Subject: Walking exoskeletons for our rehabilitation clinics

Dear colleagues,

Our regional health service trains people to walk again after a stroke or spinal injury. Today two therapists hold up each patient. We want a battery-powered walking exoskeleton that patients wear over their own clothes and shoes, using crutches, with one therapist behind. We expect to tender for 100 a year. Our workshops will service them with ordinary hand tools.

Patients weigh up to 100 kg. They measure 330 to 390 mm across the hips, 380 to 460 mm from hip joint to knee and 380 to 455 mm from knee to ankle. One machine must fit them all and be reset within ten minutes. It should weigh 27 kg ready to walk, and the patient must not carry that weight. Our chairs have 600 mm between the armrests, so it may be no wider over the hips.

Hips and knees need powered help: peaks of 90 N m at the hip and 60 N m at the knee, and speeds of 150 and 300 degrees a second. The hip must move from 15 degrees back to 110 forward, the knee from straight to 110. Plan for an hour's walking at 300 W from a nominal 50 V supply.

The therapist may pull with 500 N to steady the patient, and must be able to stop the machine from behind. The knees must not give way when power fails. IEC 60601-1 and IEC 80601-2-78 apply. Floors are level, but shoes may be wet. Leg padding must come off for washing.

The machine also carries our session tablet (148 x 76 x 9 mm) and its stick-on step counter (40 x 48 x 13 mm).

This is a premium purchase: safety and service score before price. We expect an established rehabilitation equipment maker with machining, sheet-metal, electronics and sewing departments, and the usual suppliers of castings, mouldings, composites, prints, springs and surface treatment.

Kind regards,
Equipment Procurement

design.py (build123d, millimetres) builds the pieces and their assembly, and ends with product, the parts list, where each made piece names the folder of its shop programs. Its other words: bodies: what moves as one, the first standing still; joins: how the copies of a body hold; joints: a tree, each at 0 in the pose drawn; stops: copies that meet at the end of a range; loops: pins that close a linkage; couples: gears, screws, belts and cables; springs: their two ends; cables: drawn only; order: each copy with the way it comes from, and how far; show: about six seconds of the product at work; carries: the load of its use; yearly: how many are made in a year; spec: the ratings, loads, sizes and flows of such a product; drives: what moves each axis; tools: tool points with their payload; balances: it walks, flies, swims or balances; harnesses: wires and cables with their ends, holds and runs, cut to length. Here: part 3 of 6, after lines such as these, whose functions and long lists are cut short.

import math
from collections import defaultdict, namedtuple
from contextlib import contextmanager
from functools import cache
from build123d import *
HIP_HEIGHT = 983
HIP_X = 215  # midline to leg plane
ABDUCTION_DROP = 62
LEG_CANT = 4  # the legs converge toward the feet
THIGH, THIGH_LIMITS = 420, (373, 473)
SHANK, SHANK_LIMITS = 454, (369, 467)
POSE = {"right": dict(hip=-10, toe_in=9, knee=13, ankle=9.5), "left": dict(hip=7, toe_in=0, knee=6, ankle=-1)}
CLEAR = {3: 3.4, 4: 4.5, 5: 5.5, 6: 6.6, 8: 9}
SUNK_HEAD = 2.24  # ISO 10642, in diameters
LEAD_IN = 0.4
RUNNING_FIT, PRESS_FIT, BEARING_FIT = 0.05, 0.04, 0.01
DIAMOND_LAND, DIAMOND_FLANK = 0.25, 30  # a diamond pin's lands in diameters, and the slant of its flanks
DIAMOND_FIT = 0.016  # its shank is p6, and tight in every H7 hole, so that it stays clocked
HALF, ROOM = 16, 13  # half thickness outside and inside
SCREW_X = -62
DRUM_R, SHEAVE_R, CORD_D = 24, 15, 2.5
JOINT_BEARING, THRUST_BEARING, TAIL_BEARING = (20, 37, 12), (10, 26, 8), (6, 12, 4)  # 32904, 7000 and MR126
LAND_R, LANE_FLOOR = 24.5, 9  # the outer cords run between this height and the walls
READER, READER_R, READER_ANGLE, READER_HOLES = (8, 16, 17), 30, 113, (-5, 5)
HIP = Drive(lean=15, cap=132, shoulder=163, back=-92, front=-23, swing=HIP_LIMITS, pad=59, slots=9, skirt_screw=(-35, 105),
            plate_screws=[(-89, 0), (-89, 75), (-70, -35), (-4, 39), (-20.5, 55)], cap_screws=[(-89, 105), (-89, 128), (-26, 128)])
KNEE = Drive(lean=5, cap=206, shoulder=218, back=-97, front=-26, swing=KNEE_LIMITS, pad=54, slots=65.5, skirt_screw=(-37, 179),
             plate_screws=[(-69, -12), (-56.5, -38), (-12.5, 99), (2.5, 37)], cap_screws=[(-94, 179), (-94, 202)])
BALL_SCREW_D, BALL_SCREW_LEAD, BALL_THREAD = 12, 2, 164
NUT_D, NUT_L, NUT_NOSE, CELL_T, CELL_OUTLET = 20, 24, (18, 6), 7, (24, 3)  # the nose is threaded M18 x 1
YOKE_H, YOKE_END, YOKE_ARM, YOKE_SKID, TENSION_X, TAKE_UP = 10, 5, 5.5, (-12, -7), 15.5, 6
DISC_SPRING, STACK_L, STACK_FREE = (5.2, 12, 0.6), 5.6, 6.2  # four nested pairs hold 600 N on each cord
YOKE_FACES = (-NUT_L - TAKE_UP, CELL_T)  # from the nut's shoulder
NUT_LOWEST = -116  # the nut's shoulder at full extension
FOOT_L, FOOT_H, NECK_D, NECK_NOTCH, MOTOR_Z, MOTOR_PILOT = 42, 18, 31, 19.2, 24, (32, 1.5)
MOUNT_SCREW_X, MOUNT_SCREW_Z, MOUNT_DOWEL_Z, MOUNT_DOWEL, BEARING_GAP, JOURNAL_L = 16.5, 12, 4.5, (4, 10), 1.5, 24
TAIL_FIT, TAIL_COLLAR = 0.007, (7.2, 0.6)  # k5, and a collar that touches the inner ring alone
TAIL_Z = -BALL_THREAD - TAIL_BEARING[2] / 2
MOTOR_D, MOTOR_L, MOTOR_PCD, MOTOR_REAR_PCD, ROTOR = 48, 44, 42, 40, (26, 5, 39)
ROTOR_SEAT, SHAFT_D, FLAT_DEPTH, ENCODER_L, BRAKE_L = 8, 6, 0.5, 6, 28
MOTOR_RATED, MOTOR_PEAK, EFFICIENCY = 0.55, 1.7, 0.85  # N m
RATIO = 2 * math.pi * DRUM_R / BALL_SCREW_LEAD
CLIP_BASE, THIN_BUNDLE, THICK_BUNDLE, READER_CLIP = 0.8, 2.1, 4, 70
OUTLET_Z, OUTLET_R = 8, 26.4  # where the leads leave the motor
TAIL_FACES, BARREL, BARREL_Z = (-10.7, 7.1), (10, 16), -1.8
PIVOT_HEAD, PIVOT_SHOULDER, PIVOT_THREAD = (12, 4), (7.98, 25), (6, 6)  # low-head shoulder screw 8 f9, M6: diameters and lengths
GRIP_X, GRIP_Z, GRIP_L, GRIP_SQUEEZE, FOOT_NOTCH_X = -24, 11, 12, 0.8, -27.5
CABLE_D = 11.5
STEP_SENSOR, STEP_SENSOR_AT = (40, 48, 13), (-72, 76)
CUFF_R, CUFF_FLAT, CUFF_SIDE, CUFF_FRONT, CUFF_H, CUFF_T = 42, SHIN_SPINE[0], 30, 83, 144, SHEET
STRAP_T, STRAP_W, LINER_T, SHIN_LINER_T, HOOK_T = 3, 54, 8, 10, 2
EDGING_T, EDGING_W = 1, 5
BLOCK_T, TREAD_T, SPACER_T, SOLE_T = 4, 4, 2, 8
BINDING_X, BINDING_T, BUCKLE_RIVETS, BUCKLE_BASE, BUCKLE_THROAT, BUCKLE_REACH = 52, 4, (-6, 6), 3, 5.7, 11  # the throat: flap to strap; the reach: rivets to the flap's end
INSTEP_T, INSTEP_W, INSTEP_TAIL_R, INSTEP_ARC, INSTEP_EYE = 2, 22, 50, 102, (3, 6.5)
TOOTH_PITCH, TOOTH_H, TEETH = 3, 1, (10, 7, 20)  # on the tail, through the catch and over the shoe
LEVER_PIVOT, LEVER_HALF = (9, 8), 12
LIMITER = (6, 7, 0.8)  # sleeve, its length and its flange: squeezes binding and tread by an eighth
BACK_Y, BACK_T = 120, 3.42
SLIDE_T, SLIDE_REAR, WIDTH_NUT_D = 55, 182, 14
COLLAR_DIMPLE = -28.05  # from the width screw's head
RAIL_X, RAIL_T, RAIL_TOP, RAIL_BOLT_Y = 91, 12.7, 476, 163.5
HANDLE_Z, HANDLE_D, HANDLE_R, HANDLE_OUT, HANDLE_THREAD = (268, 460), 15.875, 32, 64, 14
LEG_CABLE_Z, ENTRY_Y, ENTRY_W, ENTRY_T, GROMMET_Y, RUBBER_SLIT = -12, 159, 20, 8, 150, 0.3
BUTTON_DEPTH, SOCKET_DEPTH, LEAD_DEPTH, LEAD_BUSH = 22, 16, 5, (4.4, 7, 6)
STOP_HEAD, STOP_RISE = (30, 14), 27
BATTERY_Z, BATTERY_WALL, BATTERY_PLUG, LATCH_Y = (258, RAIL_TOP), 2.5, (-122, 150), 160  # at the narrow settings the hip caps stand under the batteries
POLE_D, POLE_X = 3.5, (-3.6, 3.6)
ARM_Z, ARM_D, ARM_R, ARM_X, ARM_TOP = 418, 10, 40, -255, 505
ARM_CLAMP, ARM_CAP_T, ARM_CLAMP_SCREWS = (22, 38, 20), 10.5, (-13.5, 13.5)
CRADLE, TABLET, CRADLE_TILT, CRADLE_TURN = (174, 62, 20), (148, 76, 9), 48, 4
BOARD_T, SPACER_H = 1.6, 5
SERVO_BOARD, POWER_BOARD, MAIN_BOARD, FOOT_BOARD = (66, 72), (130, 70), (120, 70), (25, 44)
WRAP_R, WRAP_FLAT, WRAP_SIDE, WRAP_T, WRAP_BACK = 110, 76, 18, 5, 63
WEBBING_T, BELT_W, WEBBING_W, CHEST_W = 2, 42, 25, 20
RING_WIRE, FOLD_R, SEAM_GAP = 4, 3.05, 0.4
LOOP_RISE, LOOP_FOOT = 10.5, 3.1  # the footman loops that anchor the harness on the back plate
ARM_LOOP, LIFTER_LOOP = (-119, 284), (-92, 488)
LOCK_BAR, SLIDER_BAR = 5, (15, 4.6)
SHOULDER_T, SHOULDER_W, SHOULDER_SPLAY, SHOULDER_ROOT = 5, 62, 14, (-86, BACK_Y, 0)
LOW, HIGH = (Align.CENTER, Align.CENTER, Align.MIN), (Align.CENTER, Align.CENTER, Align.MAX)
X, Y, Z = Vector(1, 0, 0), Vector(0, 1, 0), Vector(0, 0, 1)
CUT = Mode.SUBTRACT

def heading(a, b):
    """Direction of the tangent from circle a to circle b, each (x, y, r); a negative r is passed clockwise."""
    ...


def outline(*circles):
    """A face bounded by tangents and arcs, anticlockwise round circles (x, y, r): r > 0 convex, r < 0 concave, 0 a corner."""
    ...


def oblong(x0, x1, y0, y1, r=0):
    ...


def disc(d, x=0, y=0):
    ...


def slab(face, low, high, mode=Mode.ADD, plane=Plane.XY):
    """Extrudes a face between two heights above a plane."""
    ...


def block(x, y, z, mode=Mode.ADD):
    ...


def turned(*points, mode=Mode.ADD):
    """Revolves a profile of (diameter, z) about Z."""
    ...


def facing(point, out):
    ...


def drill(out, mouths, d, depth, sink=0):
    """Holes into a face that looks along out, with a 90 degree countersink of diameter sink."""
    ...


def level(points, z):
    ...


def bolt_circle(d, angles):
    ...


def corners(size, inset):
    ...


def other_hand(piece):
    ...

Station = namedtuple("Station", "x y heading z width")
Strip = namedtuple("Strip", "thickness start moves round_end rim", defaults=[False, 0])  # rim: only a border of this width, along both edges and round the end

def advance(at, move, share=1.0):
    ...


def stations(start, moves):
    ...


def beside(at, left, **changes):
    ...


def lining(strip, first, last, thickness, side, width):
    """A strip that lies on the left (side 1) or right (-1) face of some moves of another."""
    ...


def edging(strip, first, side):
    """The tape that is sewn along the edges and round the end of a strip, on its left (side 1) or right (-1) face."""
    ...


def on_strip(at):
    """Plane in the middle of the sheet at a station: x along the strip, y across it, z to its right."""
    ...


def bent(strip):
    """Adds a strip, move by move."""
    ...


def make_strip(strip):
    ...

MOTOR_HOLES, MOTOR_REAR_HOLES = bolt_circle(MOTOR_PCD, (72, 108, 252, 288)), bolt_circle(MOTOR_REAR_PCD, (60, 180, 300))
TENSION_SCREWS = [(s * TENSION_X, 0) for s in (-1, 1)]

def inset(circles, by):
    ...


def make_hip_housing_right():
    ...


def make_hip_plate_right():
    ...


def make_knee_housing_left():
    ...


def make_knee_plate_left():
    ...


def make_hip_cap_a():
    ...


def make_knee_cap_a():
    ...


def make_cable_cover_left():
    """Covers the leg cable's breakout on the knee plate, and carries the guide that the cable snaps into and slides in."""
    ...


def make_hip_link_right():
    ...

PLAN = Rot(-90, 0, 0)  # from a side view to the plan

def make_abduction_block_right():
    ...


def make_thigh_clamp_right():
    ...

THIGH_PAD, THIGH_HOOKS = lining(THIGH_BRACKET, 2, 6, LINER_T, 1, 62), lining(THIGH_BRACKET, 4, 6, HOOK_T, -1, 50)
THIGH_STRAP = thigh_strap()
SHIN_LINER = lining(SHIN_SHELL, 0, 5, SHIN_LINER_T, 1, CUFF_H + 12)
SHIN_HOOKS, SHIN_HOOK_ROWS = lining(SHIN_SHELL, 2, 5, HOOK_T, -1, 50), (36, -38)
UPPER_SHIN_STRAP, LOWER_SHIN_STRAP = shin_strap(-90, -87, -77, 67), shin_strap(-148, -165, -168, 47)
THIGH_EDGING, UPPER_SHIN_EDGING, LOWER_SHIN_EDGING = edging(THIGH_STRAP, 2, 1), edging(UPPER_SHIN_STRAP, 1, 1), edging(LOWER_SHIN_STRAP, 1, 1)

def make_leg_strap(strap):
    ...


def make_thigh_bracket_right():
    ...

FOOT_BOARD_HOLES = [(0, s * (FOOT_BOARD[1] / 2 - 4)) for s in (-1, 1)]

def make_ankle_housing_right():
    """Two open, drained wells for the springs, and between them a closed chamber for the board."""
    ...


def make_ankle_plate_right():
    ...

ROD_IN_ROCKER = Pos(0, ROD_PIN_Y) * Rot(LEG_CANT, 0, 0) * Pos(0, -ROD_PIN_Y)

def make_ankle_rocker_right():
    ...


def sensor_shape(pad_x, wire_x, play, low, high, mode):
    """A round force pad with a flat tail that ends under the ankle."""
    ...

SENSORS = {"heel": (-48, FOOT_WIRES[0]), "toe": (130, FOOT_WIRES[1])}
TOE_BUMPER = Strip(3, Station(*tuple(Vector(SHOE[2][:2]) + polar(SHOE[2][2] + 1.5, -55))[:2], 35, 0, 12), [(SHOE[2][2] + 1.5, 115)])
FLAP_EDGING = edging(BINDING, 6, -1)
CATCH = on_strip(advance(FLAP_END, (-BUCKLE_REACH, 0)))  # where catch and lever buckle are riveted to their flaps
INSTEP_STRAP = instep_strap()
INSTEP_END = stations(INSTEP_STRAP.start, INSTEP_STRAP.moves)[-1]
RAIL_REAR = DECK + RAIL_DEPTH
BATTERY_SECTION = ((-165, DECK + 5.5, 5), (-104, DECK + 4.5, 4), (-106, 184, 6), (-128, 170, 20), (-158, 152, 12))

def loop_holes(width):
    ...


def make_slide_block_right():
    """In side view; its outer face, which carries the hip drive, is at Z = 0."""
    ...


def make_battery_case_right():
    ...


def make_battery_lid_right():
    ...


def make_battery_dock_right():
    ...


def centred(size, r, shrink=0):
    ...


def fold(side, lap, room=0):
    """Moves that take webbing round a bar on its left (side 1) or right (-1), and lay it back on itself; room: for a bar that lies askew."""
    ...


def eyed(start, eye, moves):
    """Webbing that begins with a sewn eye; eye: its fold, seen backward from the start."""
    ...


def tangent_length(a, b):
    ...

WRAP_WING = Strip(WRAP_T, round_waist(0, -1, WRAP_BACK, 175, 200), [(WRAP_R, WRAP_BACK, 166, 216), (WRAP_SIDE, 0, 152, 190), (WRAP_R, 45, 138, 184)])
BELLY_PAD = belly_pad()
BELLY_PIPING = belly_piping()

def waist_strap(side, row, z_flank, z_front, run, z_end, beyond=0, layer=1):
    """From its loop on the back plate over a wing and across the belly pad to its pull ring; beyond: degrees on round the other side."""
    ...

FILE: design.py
WAIST_STRAPS = {"upper right": waist_strap(-1, "upper", 222, 210, 77, 180, layer=2), "upper left": waist_strap(1, "upper", 205, 180, WRAP_FLAT, 162, 14),
                "lower right": waist_strap(-1, "lower", 92, 116, 20, 126, layer=2), "lower left": waist_strap(1, "lower", 125, 97, 3, 97)}

# The shoulder straps are drawn from the side: x forward from the back plate, y up, z outward.
SHOULDER_PLACE = Pos(SHOULDER_ROOT) * Rot(0, 0, -SHOULDER_SPLAY) * Plane(origin=(0, 0, 0), x_dir=(0, -1, 0), z_dir=(-1, 0, 0)).location
SHOULDER_STRAP = Strip(SHOULDER_T, Station(29.2, 480, 90, 0, 50), [(56, 0, 8, 56), (64, -90, 20, SHOULDER_W), (10, 0, 20), (84, -10, 19), (84, -60, 2), (30, 0, -4),
                                                                 (190, -35, -6), (20, 0, 0, 60), (150, -23, 25, 55), (150, -5, 30, 54), (36, 0, 44, 46)], True)
STRAP_RAIL = lining(SHOULDER_STRAP, 4, 9, STRAP_T, 1, 10)
SHOULDER_PAD = lining(SHOULDER_STRAP, 1, 10, SHOULDER_T, -1, 50)
SHOULDER_STATIONS = stations(SHOULDER_STRAP.start, SHOULDER_STRAP.moves)


def shoulder_edging():
    """From above the lower ladder lock back over the shoulder."""
    start, moves = SHOULDER_STATIONS[-3], [(run, -turn, at.z, at.width) for (run, turn, *_), at in zip(SHOULDER_STRAP.moves[:-2], SHOULDER_STATIONS)]
    return edging(Strip(SHOULDER_T, start._replace(heading=start.heading + 180), moves[::-1]), 0, -1)


SHOULDER_EDGING = shoulder_edging()

# Where the ladder locks lie on a shoulder strap, in the middle of the webbing's first layer. The lifter is drawn square to the back plate, from its loop.
LOWER_LOCK = beside(advance(SHOULDER_STATIONS[-2], (29, 0)), (SHOULDER_T + WEBBING_T) / 2, z=42, width=WEBBING_W)
LIFTER_PLACE = Pos(0, BACK_Y, 0) * Plane(origin=(0, 0, 0), x_dir=(0, -1, 0), z_dir=(-1, 0, 0)).location
UPPER_LOCK = (LIFTER_PLACE.inverse() * SHOULDER_PLACE * Pos(on_strip(beside(SHOULDER_STATIONS[2], (SHOULDER_T + WEBBING_T) / 2)).origin)).position - X * 16
LOCK_TAB = eyed(Station(-LOCK_BAR, 0, 180, 0, WEBBING_W), fold(1, 30), [(36, 0)])


def shoulder_webbing():
    """One length: from its loop on the back plate under the arm, through the lower ladder lock, and down as the tail that tightens it."""
    bar = (SHOULDER_PLACE.inverse() * Pos(ARM_LOOP[0], BACK_Y - LOOP_RISE, ARM_LOOP[1])).position
    askew, rise = WEBBING_W * math.tan(math.radians(SHOULDER_SPLAY)), LOWER_LOCK.heading + 180
    start, bend = Station(bar.X - askew / 2, bar.Y - FOLD_R, 0, bar.Z, WEBBING_W), (12, rise)
    turned_up, lock = advance(start, bend), advance(LOWER_LOCK, (LOCK_BAR, 0))
    slope = (lock.y - turned_up.y) / math.sin(math.radians(rise))
    run = lock.x - advance(turned_up, (slope, 0)).x
    tail = [(60, 43, 70), (70, 0, 80), (200, 4, 80), (100, 0, 72)]
    return eyed(start, fold(-1, 38, askew), [(52, 0), (run - 52, 0, lock.z), bend, (slope, 0), *fold(-1, 8), *tail])


def lifter_strap():
    """From its loop at the top of the back plate through the upper ladder lock; it takes the shoulder's pull into the frame."""
    r, flat = 30, 16
    bar, crest = (LOOP_RISE, LIFTER_LOOP[1], FOLD_R), (UPPER_LOCK.X - LOCK_BAR - flat, UPPER_LOCK.Y - r, -r)
    upright = Station(bar[0] + FOLD_R, bar[1], 90, -LIFTER_LOOP[0], WEBBING_W)
    knee = (upright.x + r, upright.y + 46, -r)
    rise, run = heading(knee, crest), tangent_length(knee, crest)
    middle = (upright.z + UPPER_LOCK.Z) / 2
    moves = [(46, 0), (r, rise - 90), (run, 0, middle), (r, -rise, UPPER_LOCK.Z), (flat, 0), *fold(1, 12), (r + 3, rise), (55, 0)]
    return eyed(upright, fold(-1, 38), moves)


SHOULDER_WEBBING, LIFTER_STRAP = shoulder_webbing(), lifter_strap()
CHEST_STATION = advance(stations(STRAP_RAIL.start, STRAP_RAIL.moves)[2], STRAP_RAIL.moves[2], 20 / 35)  # where the rail runs plumb
SLIDER_PLACE = SHOULDER_PLACE * Plane(origin=(CHEST_STATION.x - STRAP_T / 2, CHEST_STATION.y, CHEST_STATION.z), x_dir=-Z, z_dir=X).location
CHEST_AT = (SLIDER_PLACE * Pos(SLIDER_BAR[0], 0, SLIDER_BAR[1])).position  # the right slider's bar
BUCKLE_X, BUCKLE_W, BUCKLE_H, BUCKLE_SOCKET, BUCKLE_PLUG = -46, 26, 7.5, 27, 15  # its halves meet at BUCKLE_X
BUCKLE_WALL, BUCKLE_MOUTH, BUCKLE_POCKET = 1.3, 5, 19.3
SOCKET_BAR, PLUG_BAR = 2.2 - BUCKLE_SOCKET, 6.5
CHEST_STRAP_SHORT = eyed(Station(CHEST_AT.X, CHEST_AT.Y - FOLD_R, 0, CHEST_AT.Z, CHEST_W), fold(-1, 14), [(BUCKLE_X + SOCKET_BAR - CHEST_AT.X, 0), *fold(1, 14)])


def chest_strap_long():
    """From the left slider through the buckle's plug, and on as the tail that tightens it."""
    slider, plug = (-CHEST_AT.X, CHEST_AT.Y, -FOLD_R), (BUCKLE_X + PLUG_BAR, CHEST_AT.Y, FOLD_R)
    start = beside(Station(*slider[:2], heading(slider, plug), CHEST_AT.Z, CHEST_W), FOLD_R)
    tail = [(12, 2, 21), (10, 9, 25), (10, 22, 38), (8, 40, 50), (26, 101, 50), (18, 118, 2)]
    return eyed(start, fold(1, 30), [(tangent_length(slider, plug), 0), *fold(1, 8), *[(run, 0, CHEST_AT.Z - drop, width) for run, drop, width in tail]])


CHEST_STRAP_LONG = chest_strap_long()


# ---------------------------------------------------------------- bought parts

CAP_HEAD = {3: 5.5, 4: 7, 5: 8.5, 6: 10}  # ISO 4762
BUTTON_HEAD = {3: 5.7, 4: 7.6, 5: 9.5, 6: 10.5, 8: 14}  # ISO 7380
KEY = {3: 2, 4: 2.5, 5: 3, 6: 4, 8: 5}
NUT_M5 = (5, 8, 4.7)  # ISO 4032


def hexagon(across_flats):
    return outline(*level(bolt_circle(across_flats / math.cos(math.radians(30)), range(0, 360, 60)), 0))


@cache
def make_screw(kind, d, length):
    tip = [(0, -length), (d - min(0.24 * d, 1.2), -length), (d, min(0.12 * d, 0.6) - length)]
    with BuildPart() as screw:
        if kind == "Cap":
            top = d
            turned(*tip, (d, 0), (CAP_HEAD[d], 0), (CAP_HEAD[d], 0.9 * d), (0.9 * CAP_HEAD[d], top), (0, top))
        elif kind == "Button":
            top, head = 0.55 * d, BUTTON_HEAD[d]
            turned(*tip, (d, 0), (head, 0), (head, 0.15 * top), (0.8 * head, 0.65 * top), (0.5 * head, top), (0, top))
        elif kind == "Sunk":
            top = 0
            turned(*tip, (d, (1 - SUNK_HEAD) * d / 2), (SUNK_HEAD * d, 0), (0, 0))
        else:
            top = 0
            turned(*tip, (d, 0), (0, 0))
        slab(hexagon(d / 2 if kind == "Set" else KEY[d] + (kind == "Cap") * (1 if d > 4 else 0.5)), top - 0.4 * d, top, CUT)
    return screw.part


@cache
def make_tapping_screw():
    with BuildPart() as screw:
        turned((0, -13), (0.6, -13), (2.9, -10.7), (2.9, 0), (5.5, 0), (5.5, 1.4), (3.6, 2.4), (0, 2.4))
        block((-1.5, 1.5), (-0.4, 0.4), (1, 3), CUT)
        block((-0.4, 0.4), (-1.5, 1.5), (1, 3), CUT)
    return screw.part


@cache
def make_thumb_screw(length):
    with BuildPart() as screw:
        turned((0, -length), (3.8, -length), (5, 0.6 - length), (5, 0), (19, 0), (20, 0.5), (20, 3.5), (19, 4), (0, 4))
    return screw.part


@cache
def make_pivot_screw():
    (head, top), (shoulder, length), (d, threaded) = PIVOT_HEAD, PIVOT_SHOULDER, PIVOT_THREAD
    tip = -length - threaded
    with BuildPart() as screw:
        turned((0, tip), (d - 2 * LEAD_IN, tip), (d, tip + LEAD_IN), (d, -length), (shoulder, -length), (shoulder, 0), (head, 0), (head, top - LEAD_IN), (head - 2 * LEAD_IN, top), (0, top))
        slab(hexagon(KEY[d]), top - 0.4 * d, top, CUT)
    return screw.part


@cache
def make_cable_eye():
    with BuildPart() as eye:
        turned((0, -8), (4, -8), (4, 0), (8, 0), (8, 2), (4, 4), (0, 4))
        with Locations(Pos(0, 0, 15) * Rot(90, 0, 0)):
            Torus(12.5, 1.6)
    return eye.part


@cache
def make_ring(bore, outside, length):
    with BuildPart() as ring:
        turned((bore, 0), (outside, 0), (outside, length), (bore, length))
    return ring.part


@cache
def make_slit_sleeve(bore, outside, length):
    with BuildPart() as sleeve:
        add(make_ring(bore, outside, length))
        block((0, outside), (-RUBBER_SLIT / 2, RUBBER_SLIT / 2), (0, length), CUT)
    return sleeve.part


@cache
def make_insert():
    with BuildPart() as insert:
        turned((4, 0), (5, 0), (5, -6), (4, -6))
    return insert.part


@cache
def make_rivet(grip):
    with BuildPart() as rivet:
        turned((0, 2.4), (3.4, 1.9), (5.6, 1.1), (7, 0), (4, 0), (4, -grip), (7, -grip), (5.6, -grip - 1.1), (3.4, -grip - 1.9), (0, -grip - 2.4))
    return rivet.part


@cache
def make_width_collar():
    with BuildPart() as collar:
        turned((8, 0), (16, 0), (16, 8), (8, 8))
        drill(X, [(8, 0, 4)], 4, 8)
    return collar.part


@cache
def make_barrel_nut():
    """Its slotted end is at Z = 0, and its thread runs along X."""
    d, length = BARREL
    with BuildPart() as nut:
        Cylinder(d / 2, length, align=HIGH)
        chamfer(nut.edges().filter_by(GeomType.CIRCLE), 0.5)
        drill(X, [(d / 2, 0, -length / 2)], 6, d)
        Box(2 * d, 1.5, 3, mode=CUT)
    return nut.part


@cache
def make_spring_pin(d, length, taper):
    wall = d / 5
    with BuildPart() as pin:
        turned((d - 2 * wall, 0), (d - wall, 0), (d, -taper), (d, taper - length), (d - wall, -length), (d - 2 * wall, -length))
        block((-0.06 * d, 0.06 * d), (-d, 0), (-length, 0), CUT)
    return pin.part


@cache
def make_binding_sleeve():
    d, length, flange = LIMITER
    with BuildPart() as sleeve:
        turned((4.3, 0), (d, 0), (d, length), (2 * d, length), (2 * d, length + flange), (4.3, length + flange))
    return sleeve.part


@cache
def make_dowel(d, length):
    with BuildPart() as pin:
        Cylinder(d / 2, length, align=LOW)
        chamfer(pin.edges().filter_by(GeomType.CIRCLE), LEAD_IN)
    return pin.part


@cache
def make_diamond_pin(d, length, head):
    """Its head bears on two lands that face along Y, and is relieved along X. The press tool clocks it by its flanks: X points at the round dowel within 3 degrees."""
    tight, crown, land, shank = d + DIAMOND_FIT, d - RUNNING_FIT, DIAMOND_LAND * d, length - head
    corner, slope = math.sqrt(crown**2 - land**2) / 2, math.tan(math.radians(DIAMOND_FLANK))
    waist = land / 2 + corner * slope
    with BuildPart() as pin:
        turned((0, 0), (d - 2 * LEAD_IN, 0), (tight, LEAD_IN), (tight, shank), (crown, shank), (crown, length - LEAD_IN), (crown - 2 * LEAD_IN, length), (0, length))
        slab(disc(2 * d) - outline((waist, 0, 0), (0, waist / slope, 0), (-waist, 0, 0), (0, -waist / slope, 0)), shank, length, CUT)
    return pin.part


@cache
def make_flanged_bush(bore, length, flange):
    """The flange stands on z = 0."""
    with BuildPart() as bush:
        turned((bore + 0.02, 1), (flange, 1), (flange, 0), (bore + 2, 0), (bore + 2, 1 - length), (bore + 0.02, 1 - length))
    return bush.part


@cache
def make_inner_ring(bore, outside, width):
    race = bore + 0.3 * (outside - bore)
    with BuildPart() as ring:
        turned((bore, 0), (race, 0), (race, 0.3 * width), (race + 1, width / 2), (race, 0.7 * width), (race, width), (bore, width))
    return ring.part


@cache
def make_outer_ring(bore, outside, width):
    """With its balls and seals."""
    race, lip = bore + 0.3 * (outside - bore) + 0.04, outside - 0.3 * (outside - bore)
    with BuildPart() as ring:
        turned((race, 0.3), (lip, 0.3), (lip, 0), (outside, 0), (outside, width), (lip, width), (lip, width - 0.3), (race, width - 0.3),
               (race, 0.7 * width), (race + 1, width / 2), (race, 0.3 * width))
    return ring.part


@cache
def make_bearing_cone(bore, outside, width):
    """Inner ring of a tapered roller bearing, with its rollers and cage."""
    with BuildPart() as ring:
        turned((bore, 0), (bore + 4, 0), (bore + 4, 1), (outside - 6.04, 1), (outside - 3.04, 8.5), (outside - 4, width - 2), (bore + 7, width - 2), (bore + 7, width), (bore, width))
    return ring.part


@cache
def make_bearing_cup(outside):
    with BuildPart() as ring:
        turned((outside - 6.4, 0), (outside, 0), (outside, 9), (outside - 2.8, 9))
    return ring.part


def d_shape(d, play=0):
    return disc(d + play) - oblong(d / 2 - FLAT_DEPTH, d, -d, d)


@cache
def make_ball_screw(stub):
    """Its upper end is the motor's shaft; stub: how far that stands out behind the motor, for the encoder and the brake."""
    end, tail, journal = -BALL_THREAD - TAIL_BEARING[2] - 1, TAIL_BEARING[0] + TAIL_FIT, THRUST_BEARING[0]
    low, high, rear, (collar, relief) = MOTOR_Z + ROTOR[1], MOTOR_Z + ROTOR[2], MOTOR_Z + MOTOR_L, TAIL_COLLAR
    with BuildPart() as screw:
        turned((0, end), (tail, end), (tail, -BALL_THREAD), (collar, -BALL_THREAD), (collar, relief - BALL_THREAD), (BALL_SCREW_D, relief - BALL_THREAD),
               (BALL_SCREW_D, 0), (journal, 0), (journal, JOURNAL_L), (journal - 1.2, JOURNAL_L), (journal - 1.2, low), (0, low))
        slab(d_shape(ROTOR_SEAT), low, high)
        slab(d_shape(SHAFT_D), high, rear + stub)
    return screw.part


@cache
def make_ball_nut():
    nose, length = NUT_NOSE
    with BuildPart() as nut:
        turned((BALL_SCREW_D, -NUT_L), (NUT_D, -NUT_L), (NUT_D, 0), (nose, 0), (nose, length), (BALL_SCREW_D, length))
    return nut.part


@cache
def make_load_cell():
    """The nut is screwed into its hub, and both yokes pull on its ends: it reads the difference of the cords, either way."""
    x, y = CELL_OUTLET
    with BuildPart() as cell:
        slab(outline((TENSION_X, 0, 5), (0, 0, 12), (-TENSION_X, 0, 5), (0, 0, 12)), 0, CELL_T)
        slab(oblong(TENSION_X, x + 2, -y - 2.5, y + 2.5, 1), 0, CELL_T)
        block((-12.5, 12.5), (-ROOM, ROOM), (CELL_T - 0.5, CELL_T), CUT)
        drill(-Z, [(0, 0, 0)], NUT_NOSE[0], CELL_T)
        drill(-Z, level(TENSION_SCREWS, 0), 5, CELL_T)
    return cell.part


@cache
def make_hex_nut(thread, across_flats, height):
    with BuildPart() as nut:
        slab(hexagon(across_flats), 0, height)
        drill(-Z, [(0, 0, 0)], thread, height)
    return nut.part


@cache
def make_hex_bolt(d, length):
    with BuildPart() as bolt:
        turned((0, -length), (d - 1.2, -length), (d, 0.6 - length), (d, 0), (0, 0))
        slab(hexagon(1.6 * d), 0, 0.7 * d)
    return bolt.part


@cache
def make_tension_spring():
    """Four pairs of nested disc springs, face to face."""
    (bore, outside, sheet), pair = DISC_SPRING, STACK_L / 4
    cone, land = pair - 2 * sheet, 1
    notch = lambda d, root, z, way: [(d, z - way * cone), (root, z), (d, z + way * cone)]
    with BuildPart() as stack:
        turned((bore + land, 0), (bore, 0), *notch(bore, outside - land, pair, 1), *notch(bore, outside - land, 3 * pair, 1), (bore, STACK_L), (bore + land, STACK_L),
               (outside, STACK_L - cone), *notch(outside, bore + land, 2 * pair, -1), (outside, cone))
    return stack.part


@cache
def make_motor_stator():
    """Windings in a sleeve, without shaft or bearings."""
    bore, (pilot, rise) = ROTOR[0] + 1, MOTOR_PILOT
    with BuildPart() as stator:
        turned((bore, rise + 0.5), (pilot, rise + 0.5), (pilot, 0), (MOTOR_D, 0), (MOTOR_D, MOTOR_L), (bore, MOTOR_L))
        block((22, OUTLET_R + 2), (-5.5, 5.5), (OUTLET_Z, OUTLET_Z + 10))
        drill(-Z, level(MOTOR_HOLES, 0), 3, 8)
        drill(Z, level(MOTOR_REAR_HOLES, MOTOR_L), 3, 8)
    return stator.part


@cache
def make_motor_rotor():
    d, low, high = ROTOR
    with BuildPart() as rotor:
        slab(disc(d) - d_shape(ROTOR_SEAT, 0.02), low, high)
    return rotor.part


@cache
def make_brake_disc():
    with BuildPart() as hub:
        slab(disc(33) - d_shape(SHAFT_D, 0.02), 0, 7.5)
    return hub.part


@cache
def make_motor_unit(length, room_d, room_l):
    """Case of the encoder or the brake, stacked on the motor's rear."""
    with BuildPart() as case:
        turned((room_d, 0), (MOTOR_D, 0), (MOTOR_D, length), (8, length), (8, room_l), (room_d, room_l))
        drill(-Z, level(MOTOR_REAR_HOLES, 0), 3.2, length)
    return case.part


@cache
def make_joint_scale():
    with BuildPart() as scale:
        revolve(Rot(0, 0, -30) * Face(Wire.make_polygon([(LAND_R, 0, -4), (LAND_R + 1, 0, -4), (LAND_R + 1, 0, 4), (LAND_R, 0, 4)])), Axis.Z, 200)
    return scale.part


@cache
def make_joint_reader():
    with BuildPart() as reader:
        Box(*READER, align=LOW)
        drill(-Z, [(0, y, 0) for y in READER_HOLES], 3, 8)
    return reader.part


@cache
def make_width_screw():
    with BuildPart() as screw:
        turned((0, -150), (7, -150), (8, -149.5), (8, 0), (16, 0), (16, 5.5), (15, 6), (0, 6))
        slab(hexagon(6), 1.5, 6, CUT)
        drill(X, [(4, 0, COLLAR_DIMPLE)], 4.2, 1.5)  # spotted for the collar's screw
    return screw.part


@cache
def make_width_nut():
    with BuildPart() as nut:
        turned((8, -15), (WIDTH_NUT_D + PRESS_FIT, -15), (WIDTH_NUT_D + PRESS_FIT, 0), (20, 0), (20, 3), (8, 3))
    return nut.part


@cache
def make_cable_clip():
    """The cable runs along X, beside the screw."""
    r = CABLE_D / 2
    with BuildPart() as clip:
        slab(disc(CABLE_D + 3, r + 6, r + 1.5), -5, 5, plane=Plane.YZ)
        block((-5, 5), (-4.5, r + 6), (0, 2))
        slab(disc(CABLE_D, r + 6, r + 1.5), -5, 5, CUT, Plane.YZ)
        drill(Z, [(0, 0, 2)], CLEAR[3], 2)
    return clip.part


@cache
def make_wire_clip(d):
    """The wires run along Y."""
    middle = CLIP_BASE + d / 2
    with BuildPart() as clip:
        Box(d + 3.4, 8, CLIP_BASE, align=LOW)
        Box(d + 1.6, 4, middle + d / 2 + 0.6, align=LOW)
        slab(disc(d, 0, middle), -2, 2, CUT, Plane.XZ)
        block((-0.38 * d, 0.38 * d), (-2, 2), (middle, middle + d), CUT)
    return clip.part


@cache
def make_sole_sensor(which):
    with BuildPart() as sensor:
        sensor_shape(*SENSORS[which], 0, -SPACER_T / 2, SPACER_T / 2, Mode.ADD)
    return sensor.part


@cache
def make_cell_pack_right():
    (low, high), (x, y) = BATTERY_Z, BATTERY_PLUG
    with BuildPart() as pack:
        slab(outline(*inset(BATTERY_SECTION, BATTERY_WALL + 0.2)), low + 3, high - 3)
        block((x - 8, x + 8), (y - 4.2, y + 4.2), (low - 8, low + 3))
        drill(-Z, [(x + pole, y, low - 8) for pole in POLE_X], POLE_D, 7.5)  # the live poles are sleeves, sunk in the plug
    return pack.part


@cache
def make_battery_socket():
    with BuildPart() as socket:
        Box(20, 12, 16, align=HIGH)
        Box(16.1, 8.5, 8.2, align=HIGH, mode=CUT)
        for pole in POLE_X:  # the pins stay inside the shroud
            slab(disc(POLE_D, pole), -8.2, -2)
    return socket.part


@cache
def make_panel_part(head, depth):
    """A push button or socket for a 16 mm hole."""
    with BuildPart() as part:
        turned((0, -depth), (14, -depth), (14, -12), (16, -12), (16, 0), (19, 0), (19, 1.5), (13, 2), (13, head), (0, head))
    return part.part


@cache
def make_stop_button():
    d, height = STOP_HEAD
    with BuildPart() as button:
        add(make_panel_part(STOP_RISE - height, BUTTON_DEPTH))
        slab(disc(20), 0, 5)
        slab(disc(d), STOP_RISE - height, STOP_RISE)
        fillet(button.edges().sort_by(Axis.Z)[-1], height / 2)
    return button.part


@cache
def make_rounded_box(size, r):
    with BuildPart() as box:
        slab(centred(size, r), 0, size[2])
    return box.part


@cache
def make_step_sensor():
    with BuildPart() as sensor:
        slab(centred(STEP_SENSOR, 3), 0, STEP_SENSOR[2])
        fillet(sensor.faces().sort_by(Axis.Z)[-1].edges(), 1.5)
    return sensor.part


@cache
def make_tablet():
    with BuildPart() as tablet:
        slab(centred(TABLET, 8), 0, TABLET[2])
        fillet(tablet.edges(), 2)
        slab(oblong(-8, 8, 4, 20, 3), -1, 0)  # camera
        drill(-Z, [(0, 10, -1)], 5, 0.5)
        for x, length in ((0, 36), (-50, 12), (50, 12)):  # port cover and keys
            slab(oblong(x - length / 2, x + length / 2, TABLET[1] / 2 - 3, TABLET[1] / 2 + 1.2, 1), 2, TABLET[2] - 2)
        for s in (-1, 1):  # speaker slots
            slab(oblong(s * 34 - 12, s * 34 + 12, 30, 33, 1.4), 0, 0.6, CUT)
    return tablet.part


@cache
def make_keypad():
    with BuildPart() as keypad:
        slab(oblong(-15, 15, -30, 30, 8), 0, 1)
        for x in (-7, 7):
            for y in (-17, 0, 17):
                slab(disc(11, x, y), 1, 2.5)
    return keypad.part


@cache
def make_d_ring():
    half, r = BELT_W / 2 + 4, RING_WIRE / 2
    middle = ((4, 4 - half, 4), (7, -7, half - 7), (7, 7, half - 7), (4, half - 4, 4))
    with BuildPart() as ring:
        slab(outline(*inset(middle, -r)), -r, r)
        slab(outline(*inset(middle, r)), -r, r, CUT)
        fillet(ring.edges().filter_by(Plane.XY), 1.6)
    return ring.part


def strap_bar(x, z, width):
    slab(disc(RING_WIRE, x, z), -width / 2 - 1, width / 2 + 1, plane=Plane.XZ)


@cache
def make_ladder_lock():
    """Z = 0 is the middle of the webbing that comes in under it; its end bar presses the tail on that layer."""
    half, over = WEBBING_W / 2 + 0.5, 1.5 * WEBBING_T + SEAM_GAP
    with BuildPart() as lock:
        slab(oblong(-17, 17, -16, 16, 4), 0.5, 6.5)
        block((-11.4, 11.4), (-half, half), (0, 7), CUT)
        block((-17, 17), (-half, half), (0, over), CUT)
        for s in (-1, 1):
            strap_bar(s * LOCK_BAR, FOLD_R, WEBBING_W)
    return lock.part


@cache
def make_strap_slider():
    """Its two claws clip on a shoulder strap's rail."""
    (x, z), half, rail = SLIDER_BAR, CHEST_W / 2 + 0.5, STRAP_RAIL.start.width / 2
    with BuildPart() as slider:
        slab(oblong(-rail - 2, x + 3, -half - 2.5, half + 2.5, 2), 0.3, z + 2.4)
        block((-rail - 2, rail + 2), (-2 * half, 2 * half), (5, 8), CUT)
        block((-rail, rail), (-2 * half, 2 * half), (0, STRAP_T - 0.2), CUT)
        block((-rail - 2, rail), (-5, 5), (0, 8), CUT)
        block((x - 4.6, x + 3), (-half, half), (0, 8), CUT)
        strap_bar(x, z, CHEST_W)
    return slider.part


@cache
def make_footman_loop(width):
    half = width / 2 + 3
    with BuildPart() as loop:
        with BuildLine(Plane.XZ):
            FilletPolyline((-half, 1), (-half, LOOP_RISE), (half, LOOP_RISE), (half, 1), radius=2.5)
        with BuildSketch(Plane(origin=(-half, 0, 1))):
            Circle(RING_WIRE / 2)
        sweep()
        for x in loop_holes(width):
            slab(outline((x, 0, 4.5), (math.copysign(half, x), 0, 2.6)), 0, LOOP_FOOT)
            drill(Z, [(x, 0, LOOP_FOOT)], CLEAR[4], LOOP_FOOT)
    return loop.part


@cache
def make_buckle_socket():
    w, h, pocket, window = BUCKLE_W, BUCKLE_H, BUCKLE_POCKET, BUCKLE_POCKET - BUCKLE_MOUTH
    with BuildPart() as socket:
        with BuildSketch():
            add(oblong(-BUCKLE_SOCKET, 0, -w / 2, w / 2, 0.1 * w))
            with Locations(*[(-BUCKLE_MOUTH - 0.45 * window, s * 0.62 * w) for s in (-1, 1)]):  # bays where fingers reach the prongs
                Ellipse(0.42 * window, 0.27 * w, mode=CUT)
        extrude(amount=h)
        with BuildSketch(Plane.XZ):
            Polygon((0, 0), (0, h), (-0.7 * pocket, h), (-BUCKLE_SOCKET, 0.72 * h), (-BUCKLE_SOCKET, 0.28 * h), (-0.7 * pocket, 0), align=None)
        extrude(amount=w, both=True, mode=Mode.INTERSECT)
        fillet(socket.faces().sort_by(Axis.Z)[-1].edges() + socket.faces().sort_by(Axis.Z)[0].edges(), 0.06 * h)
        block((-pocket, 0), (-0.42 * w, 0.42 * w), (BUCKLE_WALL, h - BUCKLE_WALL), CUT)
        block((-BUCKLE_MOUTH - 0.86 * window, -BUCKLE_MOUTH), (-w, w), (BUCKLE_WALL, h - BUCKLE_WALL), CUT)
        strap_slot(-BUCKLE_SOCKET, SOCKET_BAR + 4.6, h)
        strap_bar(SOCKET_BAR, h / 2, CHEST_W)
    return socket.part


@cache
def make_buckle_plug():
    w, h, tip, catch = BUCKLE_W, BUCKLE_H, BUCKLE_POCKET - 1, -BUCKLE_MOUTH - 0.2
    arm, thick, middle = 0.42 * w - 0.2, 0.09 * w, -0.5 * (BUCKLE_MOUTH + tip)
    with BuildPart() as plug:
        with BuildSketch(Plane.XY.offset(BUCKLE_WALL + 0.2)):
            for s in (-1, 1):  # prongs, each with a shoulder behind the socket's mouth
                with BuildLine():
                    Polyline((1, s * (arm - thick)), (1, s * arm), (catch, s * arm), (catch, s * w / 2))
                    Spline((catch, s * w / 2), (middle, s * 0.47 * w), (-tip, s * 0.24 * w))
                    Polyline((-tip, s * 0.24 * w), (-tip, s * 0.17 * w), (middle, s * (arm - thick)), (1, s * (arm - thick)))
                make_face()
            add(oblong(1 - 0.84 * tip, 1, -0.06 * w, 0.06 * w))
        extrude(amount=h - 2 * BUCKLE_WALL - 0.4)
        with BuildSketch(Plane.XZ):
            Polygon((0.1, 0), (0.1, h), (0.2 * BUCKLE_PLUG, h), (BUCKLE_PLUG, 0.9 * h), (BUCKLE_PLUG, 0.3 * h), (0.2 * BUCKLE_PLUG, 0), align=None)
        extrude(amount=w / 2, both=True)
        fillet(plug.edges().group_by(Axis.X)[-1].filter_by(Axis.Z), 0.1 * w)
        strap_slot(PLUG_BAR - 4.4, PLUG_BAR + 5.8, h)
        strap_slot(PLUG_BAR, BUCKLE_PLUG, h / 2 + 0.15)  # the end bar presses the tail on the strap
        strap_bar(PLUG_BAR, h / 2, CHEST_W)
    return plug.part


def strap_slot(x0, x1, height):
    block((x0, x1), (-CHEST_W / 2 - 0.5, CHEST_W / 2 + 0.5), (0, height), CUT)


@cache
def make_instep_strap():
    """A ladder strap: its teeth take up 60 and let out 40, for shoes of all sizes."""
    (pin, eye), low, high = INSTEP_EYE, INSTEP_END.z - INSTEP_W / 2, INSTEP_END.z + INSTEP_W / 2
    tooth = outline((0, 0, 0), (0.4 - TOOTH_PITCH, 0, 0), (0.4 - TOOTH_PITCH, -INSTEP_T / 2 - 0.1, 0), (0, -INSTEP_T / 2 - TOOTH_H, 0))
    share = lambda run, turn: TOOTH_PITCH / run / (math.radians(turn) or 1)
    crests = [advance(at, move, k * share(*move)) for at, move, count in zip(stations(INSTEP_STRAP.start, INSTEP_STRAP.moves), INSTEP_STRAP.moves, TEETH) for k in range(1, count + 1)]
    with BuildPart() as strap:
        bent(INSTEP_STRAP)
        extrude([Pos(at.x, at.y, low) * Rot(0, 0, at.heading) * tooth for at in crests], INSTEP_W, dir=Z)
        slab(disc(eye, INSTEP_END.x, INSTEP_END.y), low, high)
        drill(Z, [(INSTEP_END.x, INSTEP_END.y, high)], pin, INSTEP_W)
    return strap.part


def buckle_channel(cheek, inside):
    """Two cheeks on a base, whose pad stands within the flap's edging."""
    slab(outline(*cheek), -inside - 2, inside + 2, plane=Plane.XZ)
    block((-30, 30), (-inside, inside), (BUCKLE_BASE, 20), CUT)
    block((-5, 5), (-inside, inside), (0, EDGING_T))
    drill(Z, [(0, y, BUCKLE_BASE) for y in BUCKLE_RIVETS], 4, BUCKLE_BASE)


@cache
def make_shoe_buckle():
    """The catch: its sprung pawl lets the strap be pulled tight, and holds it by a tooth until the tab is pressed."""
    half, web, nose = INSTEP_W / 2 + 0.3, BUCKLE_THROAT + INSTEP_T, BUCKLE_REACH - TOOTH_PITCH
    with BuildPart() as catch:
        buckle_channel(((-10, EDGING_T, 0), (15, EDGING_T, 0), (12.5, 12, 3), (-6, 6, 4)), half)
        block((5, BUCKLE_REACH), (-half, half), (BUCKLE_BASE, BUCKLE_THROAT))
        slab(outline((nose, web + 0.1, 0), (13, 12.5, 2.2), (21, 15, 1), (11, 12.5, 2.5)), -half, half, plane=Plane.XZ)
    return catch.part

@cache
def make_lever_base():
    with BuildPart() as base:
        buckle_channel(((-12, EDGING_T, 0), (12.5, EDGING_T, 0), (*LEVER_PIVOT, 3.5), (-12, BUCKLE_BASE + 1, 0)), LEVER_HALF - 2.1)
        slab(disc(4.05, *LEVER_PIVOT), -LEVER_HALF, LEVER_HALF, CUT, Plane.XZ)
    return base.part


@cache
def make_buckle_lever():
    """With its bail. Folded down, it draws the strap in by 30, and the bail's pull then passes under the pivot and keeps it shut."""
    bar = CATCH.to_local_coords(Vector(-INSTEP_END.x, INSTEP_END.y, INSTEP_END.z))
    hinge, rail = (-8, 6), LEVER_HALF + 1.6
    with BuildPart() as lever:
        slab(outline((-42, -4, 1.5), (-14, -4, -8), (*LEVER_PIVOT, 3.5), (-10, -18.5, 30)), -rail, rail, plane=Plane.XZ)
        block((-5, 20), (-LEVER_HALF, LEVER_HALF), (0, 20), CUT)
        block((-14, 0), (-LEVER_HALF, LEVER_HALF), (0, 8), CUT)
        slab(disc(4, *LEVER_PIVOT), -rail, rail, plane=Plane.XZ)
        for s in (-1, 1):
            block((-50, -14), sorted((s * INSTEP_W / 2, s * rail)), (-10, 20), CUT)  # the handle swings past the ankle housing
            slab(outline((*hinge, 2.5), (bar.X, bar.Z, 2.5)), *sorted((s * rail, s * (rail + 1.5))), plane=Plane.XZ)
            slab(disc(3.5, *hinge), *sorted((s * rail, s * (rail + 2.3))), plane=Plane.XZ)
        slab(disc(INSTEP_EYE[0], bar.X, bar.Z), -rail - 2.3, rail + 2.3, plane=Plane.XZ)
    return lever.part


ARM_START = Vector(-RAIL_X - ARM_CLAMP[0], RAIL_REAR + HANDLE_OUT, ARM_Z)


@cache
def make_gooseneck():
    """From its lower shoulder out along -X, then up."""
    reach, rise = ARM_X - ARM_START.X, ARM_TOP - ARM_Z
    with BuildPart() as neck:
        with BuildLine(Plane.XZ):
            FilletPolyline((0, 0), (reach + 32, 0), (reach, rise - 42), (reach, rise), radius=ARM_R)
        with BuildSketch(Plane.YZ):
            Circle(ARM_D / 2)
        sweep()
        with Locations(facing((0, 0, 0), X), facing((reach, 0, rise), Z)):
            Cylinder(7.5, 24, align=HIGH)
            Cylinder(5, 9, align=LOW)
    return neck.part


def bare_board(size, holes):
    with BuildPart() as board:
        slab(centred(size, 0), 0, BOARD_T)
        drill(Z, level(holes, BOARD_T), 3.2, BOARD_T)
    return board.part


# ---------------------------------------------------------------- boards, plain strips and the other hand's pieces


@cache
def make_servo_board():
    return bare_board(SERVO_BOARD, corners(SERVO_BOARD, 4))


@cache
def make_power_board():
    return bare_board(POWER_BOARD, corners(POWER_BOARD, 4))


@cache
def make_main_board():
    return bare_board(MAIN_BOARD, corners(MAIN_BOARD, 4))


@cache
def make_foot_board():
    return bare_board(FOOT_BOARD, FOOT_BOARD_HOLES)


@cache
def make_thigh_pad_right():
    return make_strip(THIGH_PAD)


@cache
def make_thigh_hook_tape_right():
    return make_strip(THIGH_HOOKS)


@cache
def make_thigh_hook_tape_left():
    return other_hand(make_thigh_hook_tape_right())


@cache
def make_shin_hook_tape():
    return make_strip(SHIN_HOOKS)


@cache
def make_toe_bumper():
    return make_strip(TOE_BUMPER)


@cache
def make_thigh_strap_right():
    return make_leg_strap(THIGH_STRAP)


@cache
def make_shin_liner():
    return make_strip(SHIN_LINER)


@cache
def make_upper_shin_strap_right():
    return make_leg_strap(UPPER_SHIN_STRAP)


@cache
def make_lower_shin_strap_right():
    return make_leg_strap(LOWER_SHIN_STRAP)


@cache
def make_shoulder_pad_right():
    return make_strip(SHOULDER_PAD)


@cache
def make_belly_pad():
    return make_strip(BELLY_PAD)


@cache
def make_wrap_wing_right():
    return make_strip(WRAP_WING)


@cache
def make_wrap_wing_left():
    return other_hand(make_wrap_wing_right())


@cache
def make_shoulder_strap_right():
    return make_strip(SHOULDER_STRAP)


@cache
def make_strap_rail_right():
    return make_strip(STRAP_RAIL)


@cache
def make_shoulder_webbing_right():
    return make_strip(SHOULDER_WEBBING)


@cache
def make_lifter_strap_right():
    return make_strip(LIFTER_STRAP)


@cache
def make_lock_tab():
    return make_strip(LOCK_TAB)


@cache
def make_chest_strap_short():
    return make_strip(CHEST_STRAP_SHORT)


@cache
def make_chest_strap_long():
    return make_strip(CHEST_STRAP_LONG)


@cache
def make_thigh_edging_right():
    return make_strip(THIGH_EDGING)


@cache
def make_thigh_edging_left():
    return other_hand(make_thigh_edging_right())


@cache
def make_upper_shin_edging_right():
    return make_strip(UPPER_SHIN_EDGING)


@cache
def make_upper_shin_edging_left():
    return other_hand(make_upper_shin_edging_right())


@cache
def make_lower_shin_edging_right():
    return make_strip(LOWER_SHIN_EDGING)


@cache
def make_lower_shin_edging_left():
    return other_hand(make_lower_shin_edging_right())


@cache
def make_shoulder_edging_right():
    return make_strip(SHOULDER_EDGING)


@cache
def make_shoulder_edging_left():
    return other_hand(make_shoulder_edging_right())


@cache
def make_flap_edging_a():
    return make_strip(FLAP_EDGING)


@cache
def make_flap_edging_b():
    return other_hand(make_flap_edging_a())


@cache
def make_belly_piping():
    return make_strip(BELLY_PIPING)


@cache
def make_waist_strap_upper_right():
    return make_strip(WAIST_STRAPS["upper right"])


@cache
def make_waist_strap_upper_left():
    return make_strip(WAIST_STRAPS["upper left"])


@cache
def make_waist_strap_lower_right():
    return make_strip(WAIST_STRAPS["lower right"])


@cache
def make_waist_strap_lower_left():
    return make_strip(WAIST_STRAPS["lower left"])


@cache
def make_hip_housing_left():
    return other_hand(make_hip_housing_right())


@cache
def make_hip_plate_left():
    return other_hand(make_hip_plate_right())


@cache
def make_hip_link_left():
    return other_hand(make_hip_link_right())


@cache
def make_abduction_block_left():
    return other_hand(make_abduction_block_right())


@cache
def make_thigh_clamp_left():
    return other_hand(make_thigh_clamp_right())


@cache
def make_thigh_bracket_left():
    return other_hand(make_thigh_bracket_right())


@cache
def make_thigh_pad_left():
    return other_hand(make_thigh_pad_right())


@cache
def make_thigh_strap_left():
    return other_hand(make_thigh_strap_right())


@cache
def make_upper_shin_strap_left():
    return other_hand(make_upper_shin_strap_right())


@cache
def make_lower_shin_strap_left():
    return other_hand(make_lower_shin_strap_right())


@cache
def make_ankle_housing_left():
    return other_hand(make_ankle_housing_right())


@cache
def make_ankle_plate_left():
    return other_hand(make_ankle_plate_right())


@cache
def make_ankle_rocker_left():
    return other_hand(make_ankle_rocker_right())


@cache
def make_slide_block_left():
    return other_hand(make_slide_block_right())


@cache
def make_battery_case_left():
    return other_hand(make_battery_case_right())


@cache
def make_battery_lid_left():
    return other_hand(make_battery_lid_right())


@cache
def make_battery_dock_left():
    return other_hand(make_battery_dock_right())


@cache
def make_cell_pack_left():
    return other_hand(make_cell_pack_right())


@cache
def make_shoulder_strap_left():
    return other_hand(make_shoulder_strap_right())


@cache
def make_shoulder_pad_left():
    return other_hand(make_shoulder_pad_right())


@cache
def make_strap_rail_left():
    return other_hand(make_strap_rail_right())


@cache
def make_shoulder_webbing_left():
    return other_hand(make_shoulder_webbing_right())


@cache
def make_lifter_strap_left():
    return other_hand(make_lifter_strap_right())


@cache
def make_knee_housing_right():
    return other_hand(make_knee_housing_left())


@cache
def make_knee_plate_right():
    return other_hand(make_knee_plate_left())


@cache
def make_cable_cover_right():
    return other_hand(make_cable_cover_left())


@cache
def make_hip_cap_b():
    return other_hand(make_hip_cap_a())


@cache
def make_knee_cap_b():
    return other_hand(make_knee_cap_a())


# ---------------------------------------------------------------- placing, in the order of assembly


class Frame:
    """A coordinate system that may be a mirror image, so that one description serves both legs."""

    def __init__(self, place, flipped=False):
        self.place, self.flipped = place, flipped

    def local(self, v):
        v = Vector(v)
        return Vector(-v.X, v.Y, v.Z) if self.flipped else v

    def __mul__(self, other):
        plane = other if isinstance(other, Plane) else Plane(other)
        x_dir = self.local(plane.x_dir) * (-1 if self.flipped else 1)
        return Frame(self.place * Plane(origin=self.local(plane.origin), x_dir=x_dir, z_dir=self.local(plane.z_dir)).location, self.flipped)

    def mirrored(self):
        return Frame(self.place, not self.flipped)

    def unmirrored(self):
        """For what is right-handed on both legs: a screw."""
        return Frame(self.place)

    def at(self, *point):
        return [round(v, 4) for v in (self.place * Pos(self.local(point))).position]

    def way(self, direction):
        return [round(v, 7) for v in (self.place * Pos(self.local(direction).normalized())).position - self.place.position]

    def axis(self, direction):
        return self.way(-direction if self.flipped else direction)


HANDED = {"Hip housing", "Hip plate", "Hip link", "Abduction block", "Thigh clamp", "Thigh bracket", "Thigh pad", "Thigh hook tape", "Thigh strap", "Upper shin strap", "Lower shin strap",
          "Ankle housing", "Ankle plate", "Ankle rocker", "Slide block", "Battery case", "Battery lid", "Battery dock", "Cell pack",
          "Shoulder strap", "Shoulder pad", "Strap rail", "Shoulder webbing", "Lifter strap", "Wrap wing", "Thigh edging", "Upper shin edging", "Lower shin edging", "Shoulder edging"}
HANDS = {**dict.fromkeys(HANDED, ("right", "left")), **dict.fromkeys(("Knee housing", "Knee plate", "Cable cover"), ("left", "right")), **dict.fromkeys(("Hip cap", "Knee cap", "Flap edging"), "AB")}
TURNED_OVER = {**dict.fromkeys(("Knee link", "Joint scale", "Shin bracket", "Ankle block", "Foot plate", "Sole", "Sole spacer", "Tread", "Heel sensor", "Toe sensor", "Heel stop",
                                "D-ring", "Knee panel", "Knee guard", "Hip hatch", "Toe bumper", "Lock tab"), Rot(0, 180, 0)),
               **dict.fromkeys(("Thigh rod", "Shank rod", "Thigh tube", "Shank tube", "Tube lug", "Shank clamp", "Shoe buckle", "Lever base", "Buckle lever", "Slide guard", "Strap slider"), Rot(0, 0, 180)),
               "Cable saddle": Pos(-2 * GRIP_X, 0), "Shin hook tape": Pos(0, 0, 2 * SHIN_HOOKS.start.z) * Rot(0, 180, 0), "Instep strap": Pos(0, 0, 2 * INSTEP_END.z) * Rot(0, 180, 0),
               **dict.fromkeys(("Shin shell", "Shin liner"), Pos(0, 2 * (CUFF_SIDE + CUFF_R) + CUFF_FLAT) * Rot(0, 0, 180))}
OVER = Rot(180, 0, 0)
SIDE_VIEW = Plane(origin=(0, 0, 0), x_dir=(0, -1, 0), z_dir=(-1, 0, 0))
TORSO = Frame(Pos(0, 0, HIP_HEIGHT))
FLANKS = {"right": TORSO, "left": TORSO.mirrored()}

places, bodies, named = defaultdict(list), defaultdict(list, torso=[]), {}
joins, joints, stops, loops, couples, drives, springs, cords, order = [], [], [], [], [], [], [], [], []
benches = [order]


def copy(name, body, frame):
    place = frame.place * TURNED_OVER[name] if frame.flipped and name in TURNED_OVER else frame.place
    name = f"{name} {HANDS[name][frame.flipped]}" if name in HANDS else name
    places[name].append(place)
    bodies[body].append(f"{name}-{len(places[name])}")
    return bodies[body][-1]


def step(copies, way, travel):
    benches[-1].append({"put": copies, **({"from": way, "travel": travel} if any("put" in s for s in benches[-1]) else {})})


def put(name, body, frame, come=Z, travel=40, **joined):
    """Places a copy, which comes along its own axis come; glue=other and the like join it."""
    new = copy(name, body, frame)
    if isinstance(come, str):
        benches[-1].append({"put": [new], "in_place": come})
    else:
        step([new], frame.way(come), travel)
    joins.extend([new, other, how] for how, other in joined.items())
    return new


def fasten(name, body, frame, out, mouths, travel=0, **joined):
    copies = [copy(name, body, frame * facing(mouth, out)) for mouth in mouths]
    step(copies, frame.way(out), travel or float(name.rpartition("x")[2]) + 3)
    joins.extend([new, other, how] for new in copies for how, other in joined.items())
    return copies


def bearing(name, inner_body, outer_body, frame, come, travel):
    rings = [copy(f"{name} inner ring", inner_body, frame), copy(f"{name} outer ring", outer_body, frame)]
    step(rings, frame.way(come), travel)
    return rings


def wire_clip(body, frame, on, d=THIN_BUNDLE, come=Z):
    """Sticks a clip on, and returns it as a hold for a harness."""
    return {"by": put(f"Wire clip {round(d)}", body, frame, come, 30, glue=on), "at": frame.at(0, 0, CLIP_BASE + d / 2), "along": frame.way(Y)}


@contextmanager
def aside(name):
    """A sub-assembly that is built on its own bench."""
    benches.append([])
    yield "@" + name
    order.append({"group": name, "steps": benches.pop()})


def joint(name, kind, on, moves, frame, axis, limits=None, pose=0, **more):
    span = {"range": [round(limit - pose, 3) for limit in limits]} if limits else {}
    joints.append({"name": name, "type": kind, "on": on, "moves": moves, "at": frame.at(0, 0, 0), "axis": frame.axis(axis) if kind == "hinge" else frame.way(axis), **span, **more})


Leg = namedtuple("Leg", "slide hip_drive hip_link block rod thigh knee_drive shank shank_rod rocker ankle")


def leg_frames(side):
    """Side-view frames of a leg's links, down from the hip."""
    pose = POSE[side]
    slide = FLANKS[side] * Pos(-HIP_X, 0, 0) * SIDE_VIEW
    hip_link = slide * Rot(0, 0, pose["hip"])
    fork = hip_link * Pos(0, -ABDUCTION_DROP) * Rot(LEG_CANT, 0, 0) * Pos(0, ABDUCTION_DROP)
    rod = fork * Rot(0, pose["toe_in"], 0)
    thigh = rod * Pos(0, -THIGH)
    shank = thigh * Rot(0, 0, -pose["knee"])
    shank_rod = shank * Pos(0, -SHANK)
    rocker = shank_rod * ROD_IN_ROCKER.inverse()
    return Leg(slide, slide * Rot(0, 0, HIP.lean), hip_link, fork, rod, thigh, thigh.mirrored() * Rot(0, 0, KNEE.lean), shank, shank_rod, rocker, rocker * Rot(0, 0, pose["ankle"]))


LEGS = {side: leg_frames(side) for side in FLANKS}
CORD_PER_DEGREE = math.radians(DRUM_R)


def spindle_frame(drive, frame):
    return frame * Pos(SCREW_X, drive.shoulder) * PLAN


def nut_travel(drive):
    return (drive.swing[1] - drive.swing[0]) * CORD_PER_DEGREE


def nut_height(drive, angle):
    return NUT_LOWEST + (angle - drive.swing[0]) * CORD_PER_DEGREE


def build_spindle(name, drive, frame, body, angle):
    """Ball screw with its carriage, bearings, motor, encoder and brake."""
    rotor, slider, tensioner, width = f"{name} rotor", f"{name} nut", f"{name} tensioner", THRUST_BEARING[2]
    frame = Frame(frame.place * Rot(0, 0, 180 * frame.flipped))  # one spindle serves either hand
    up = lambda z: frame * Pos(0, 0, z)
    case = lambda z: up(z) * Rot(0, 0, 180 * (drive is HIP))  # the motor's leads lie toward the cable
    nut_z, rear, (below, above) = nut_height(drive, angle), MOTOR_Z + MOTOR_L, YOKE_FACES
    with aside(f"{name} spindle") as spindle:
        screw, nut = copy("Ball screw", rotor, frame), copy("Ball nut", slider, up(nut_z))
        step([screw, nut], None, 0)
        cell = put("Load cell", slider, up(nut_z), Z, 200, glue=nut)
        put("Cord yoke", slider, up(nut_z + above), Z, 200)
        fasten("Tension bolt M5x60", slider, frame, Z, level(TENSION_SCREWS, nut_z + above + YOKE_END))
        put("Cord yoke", tensioner, up(nut_z + below) * OVER, Z, 60)  # it slides on the bolts, and its cords pull it onto the springs
        lugs, nuts = (level(TENSION_SCREWS, nut_z + below - YOKE_END - drop) for drop in (0, STACK_L))
        for stack, low, high in zip(fasten("Tension spring", slider, frame, -Z, lugs, travel=15), nuts, lugs):
            springs.append({"copy": stack, "from": [slider, frame.at(*low)], "to": [tensioner, frame.at(*high)]})
        fasten("Nut M5", slider, frame, -Z, nuts, travel=10)  # run on loosely; they tension all four cords when the drive is closed
        lower = bearing("Thrust bearing", rotor, body, frame, Z, 85)
        mount = put("Motor mount", body, frame, Z, 85, press=lower[1])
        upper = bearing("Thrust bearing", rotor, body, up(width + BEARING_GAP), Z, 75)
        put("Lock nut", rotor, up(2 * width + BEARING_GAP), Z, 70)
        stator, magnets = copy("Motor stator", body, case(MOTOR_Z)), copy("Motor rotor", rotor, up(MOTOR_Z))
        step([stator, magnets], frame.way(Z), 60)
        fasten("Cap screw M3x12", body, frame, -Z, level(MOTOR_HOLES, FOOT_H))
        put("Encoder disc", rotor, up(rear + 0.5), Z, 20, glue=screw)
        encoder = put("Encoder", body, case(rear), Z, 20)
        named[name, "brake"], hub = copy("Brake", body, case(rear + ENCODER_L)), copy("Brake disc", rotor, up(rear + ENCODER_L + 0.5))
        step([named[name, "brake"], hub], frame.way(Z), 15)
        joins.append([hub, screw, "glue"])
        fasten("Cap screw M3x40", body, case(0), Z, level(MOTOR_REAR_HOLES, rear + ENCODER_L + BRAKE_L))
        for s in (-1, 1):  # a round and a diamond pin in each face, crosswise; the lands face along the screw, and share its thrust
            floor = s * (HALF - MOUNT_DOWEL[1])
            fasten("Dowel 4x10", body, frame, Y * s, [(s * MOUNT_SCREW_X, floor, MOUNT_DOWEL_Z)], press=mount)
            put("Diamond pin 4x10", body, frame * Plane(origin=(-s * MOUNT_SCREW_X, floor, MOUNT_DOWEL_Z), x_dir=X, z_dir=Y * s), Z, 13, press=mount)
        tail = bearing("Tail bearing", rotor, body, up(-BALL_THREAD - TAIL_BEARING[2]), -Z, 10)
        put("Tail block", body, up(TAIL_Z), -Z, 10)
    joins.extend([[upper[1], mount, "press"], [tail[0], screw, "press"], [magnets, screw, "glue"]])  # the shaft's flats carry the torque of rotor and brake
    joint(slider, "slide", body, slider, up(nut_z), Z, [limit * CORD_PER_DEGREE for limit in drive.swing], angle * CORD_PER_DEGREE)
    joint(tensioner, "slide", slider, tensioner, up(nut_z + below), Z, (8 * DISC_SPRING[2], STACK_FREE), STACK_L, holds_by="load")  # from flat springs to free ones
    joint(rotor, "hinge", body, rotor, frame, Z)
    couples.append({"follows": rotor, "drive": slider, "ratio": -360 / BALL_SCREW_LEAD, "between": [screw, nut], "unit": True})
    drives.append({"joint": name, "by": [stator, magnets], "rated": round(MOTOR_RATED * RATIO * EFFICIENCY), **DRIVE_RATINGS[drive is KNEE]})
    named.update({(name, "motor"): stator, (name, "encoder"): encoder, (name, "cell"): cell})
    return spindle


DRIVE_RATINGS = ({"peak": 102, "speed": 180, "brake": True}, {"peak": 69, "speed": 360, "brake": True})  # current limits of hip and knee
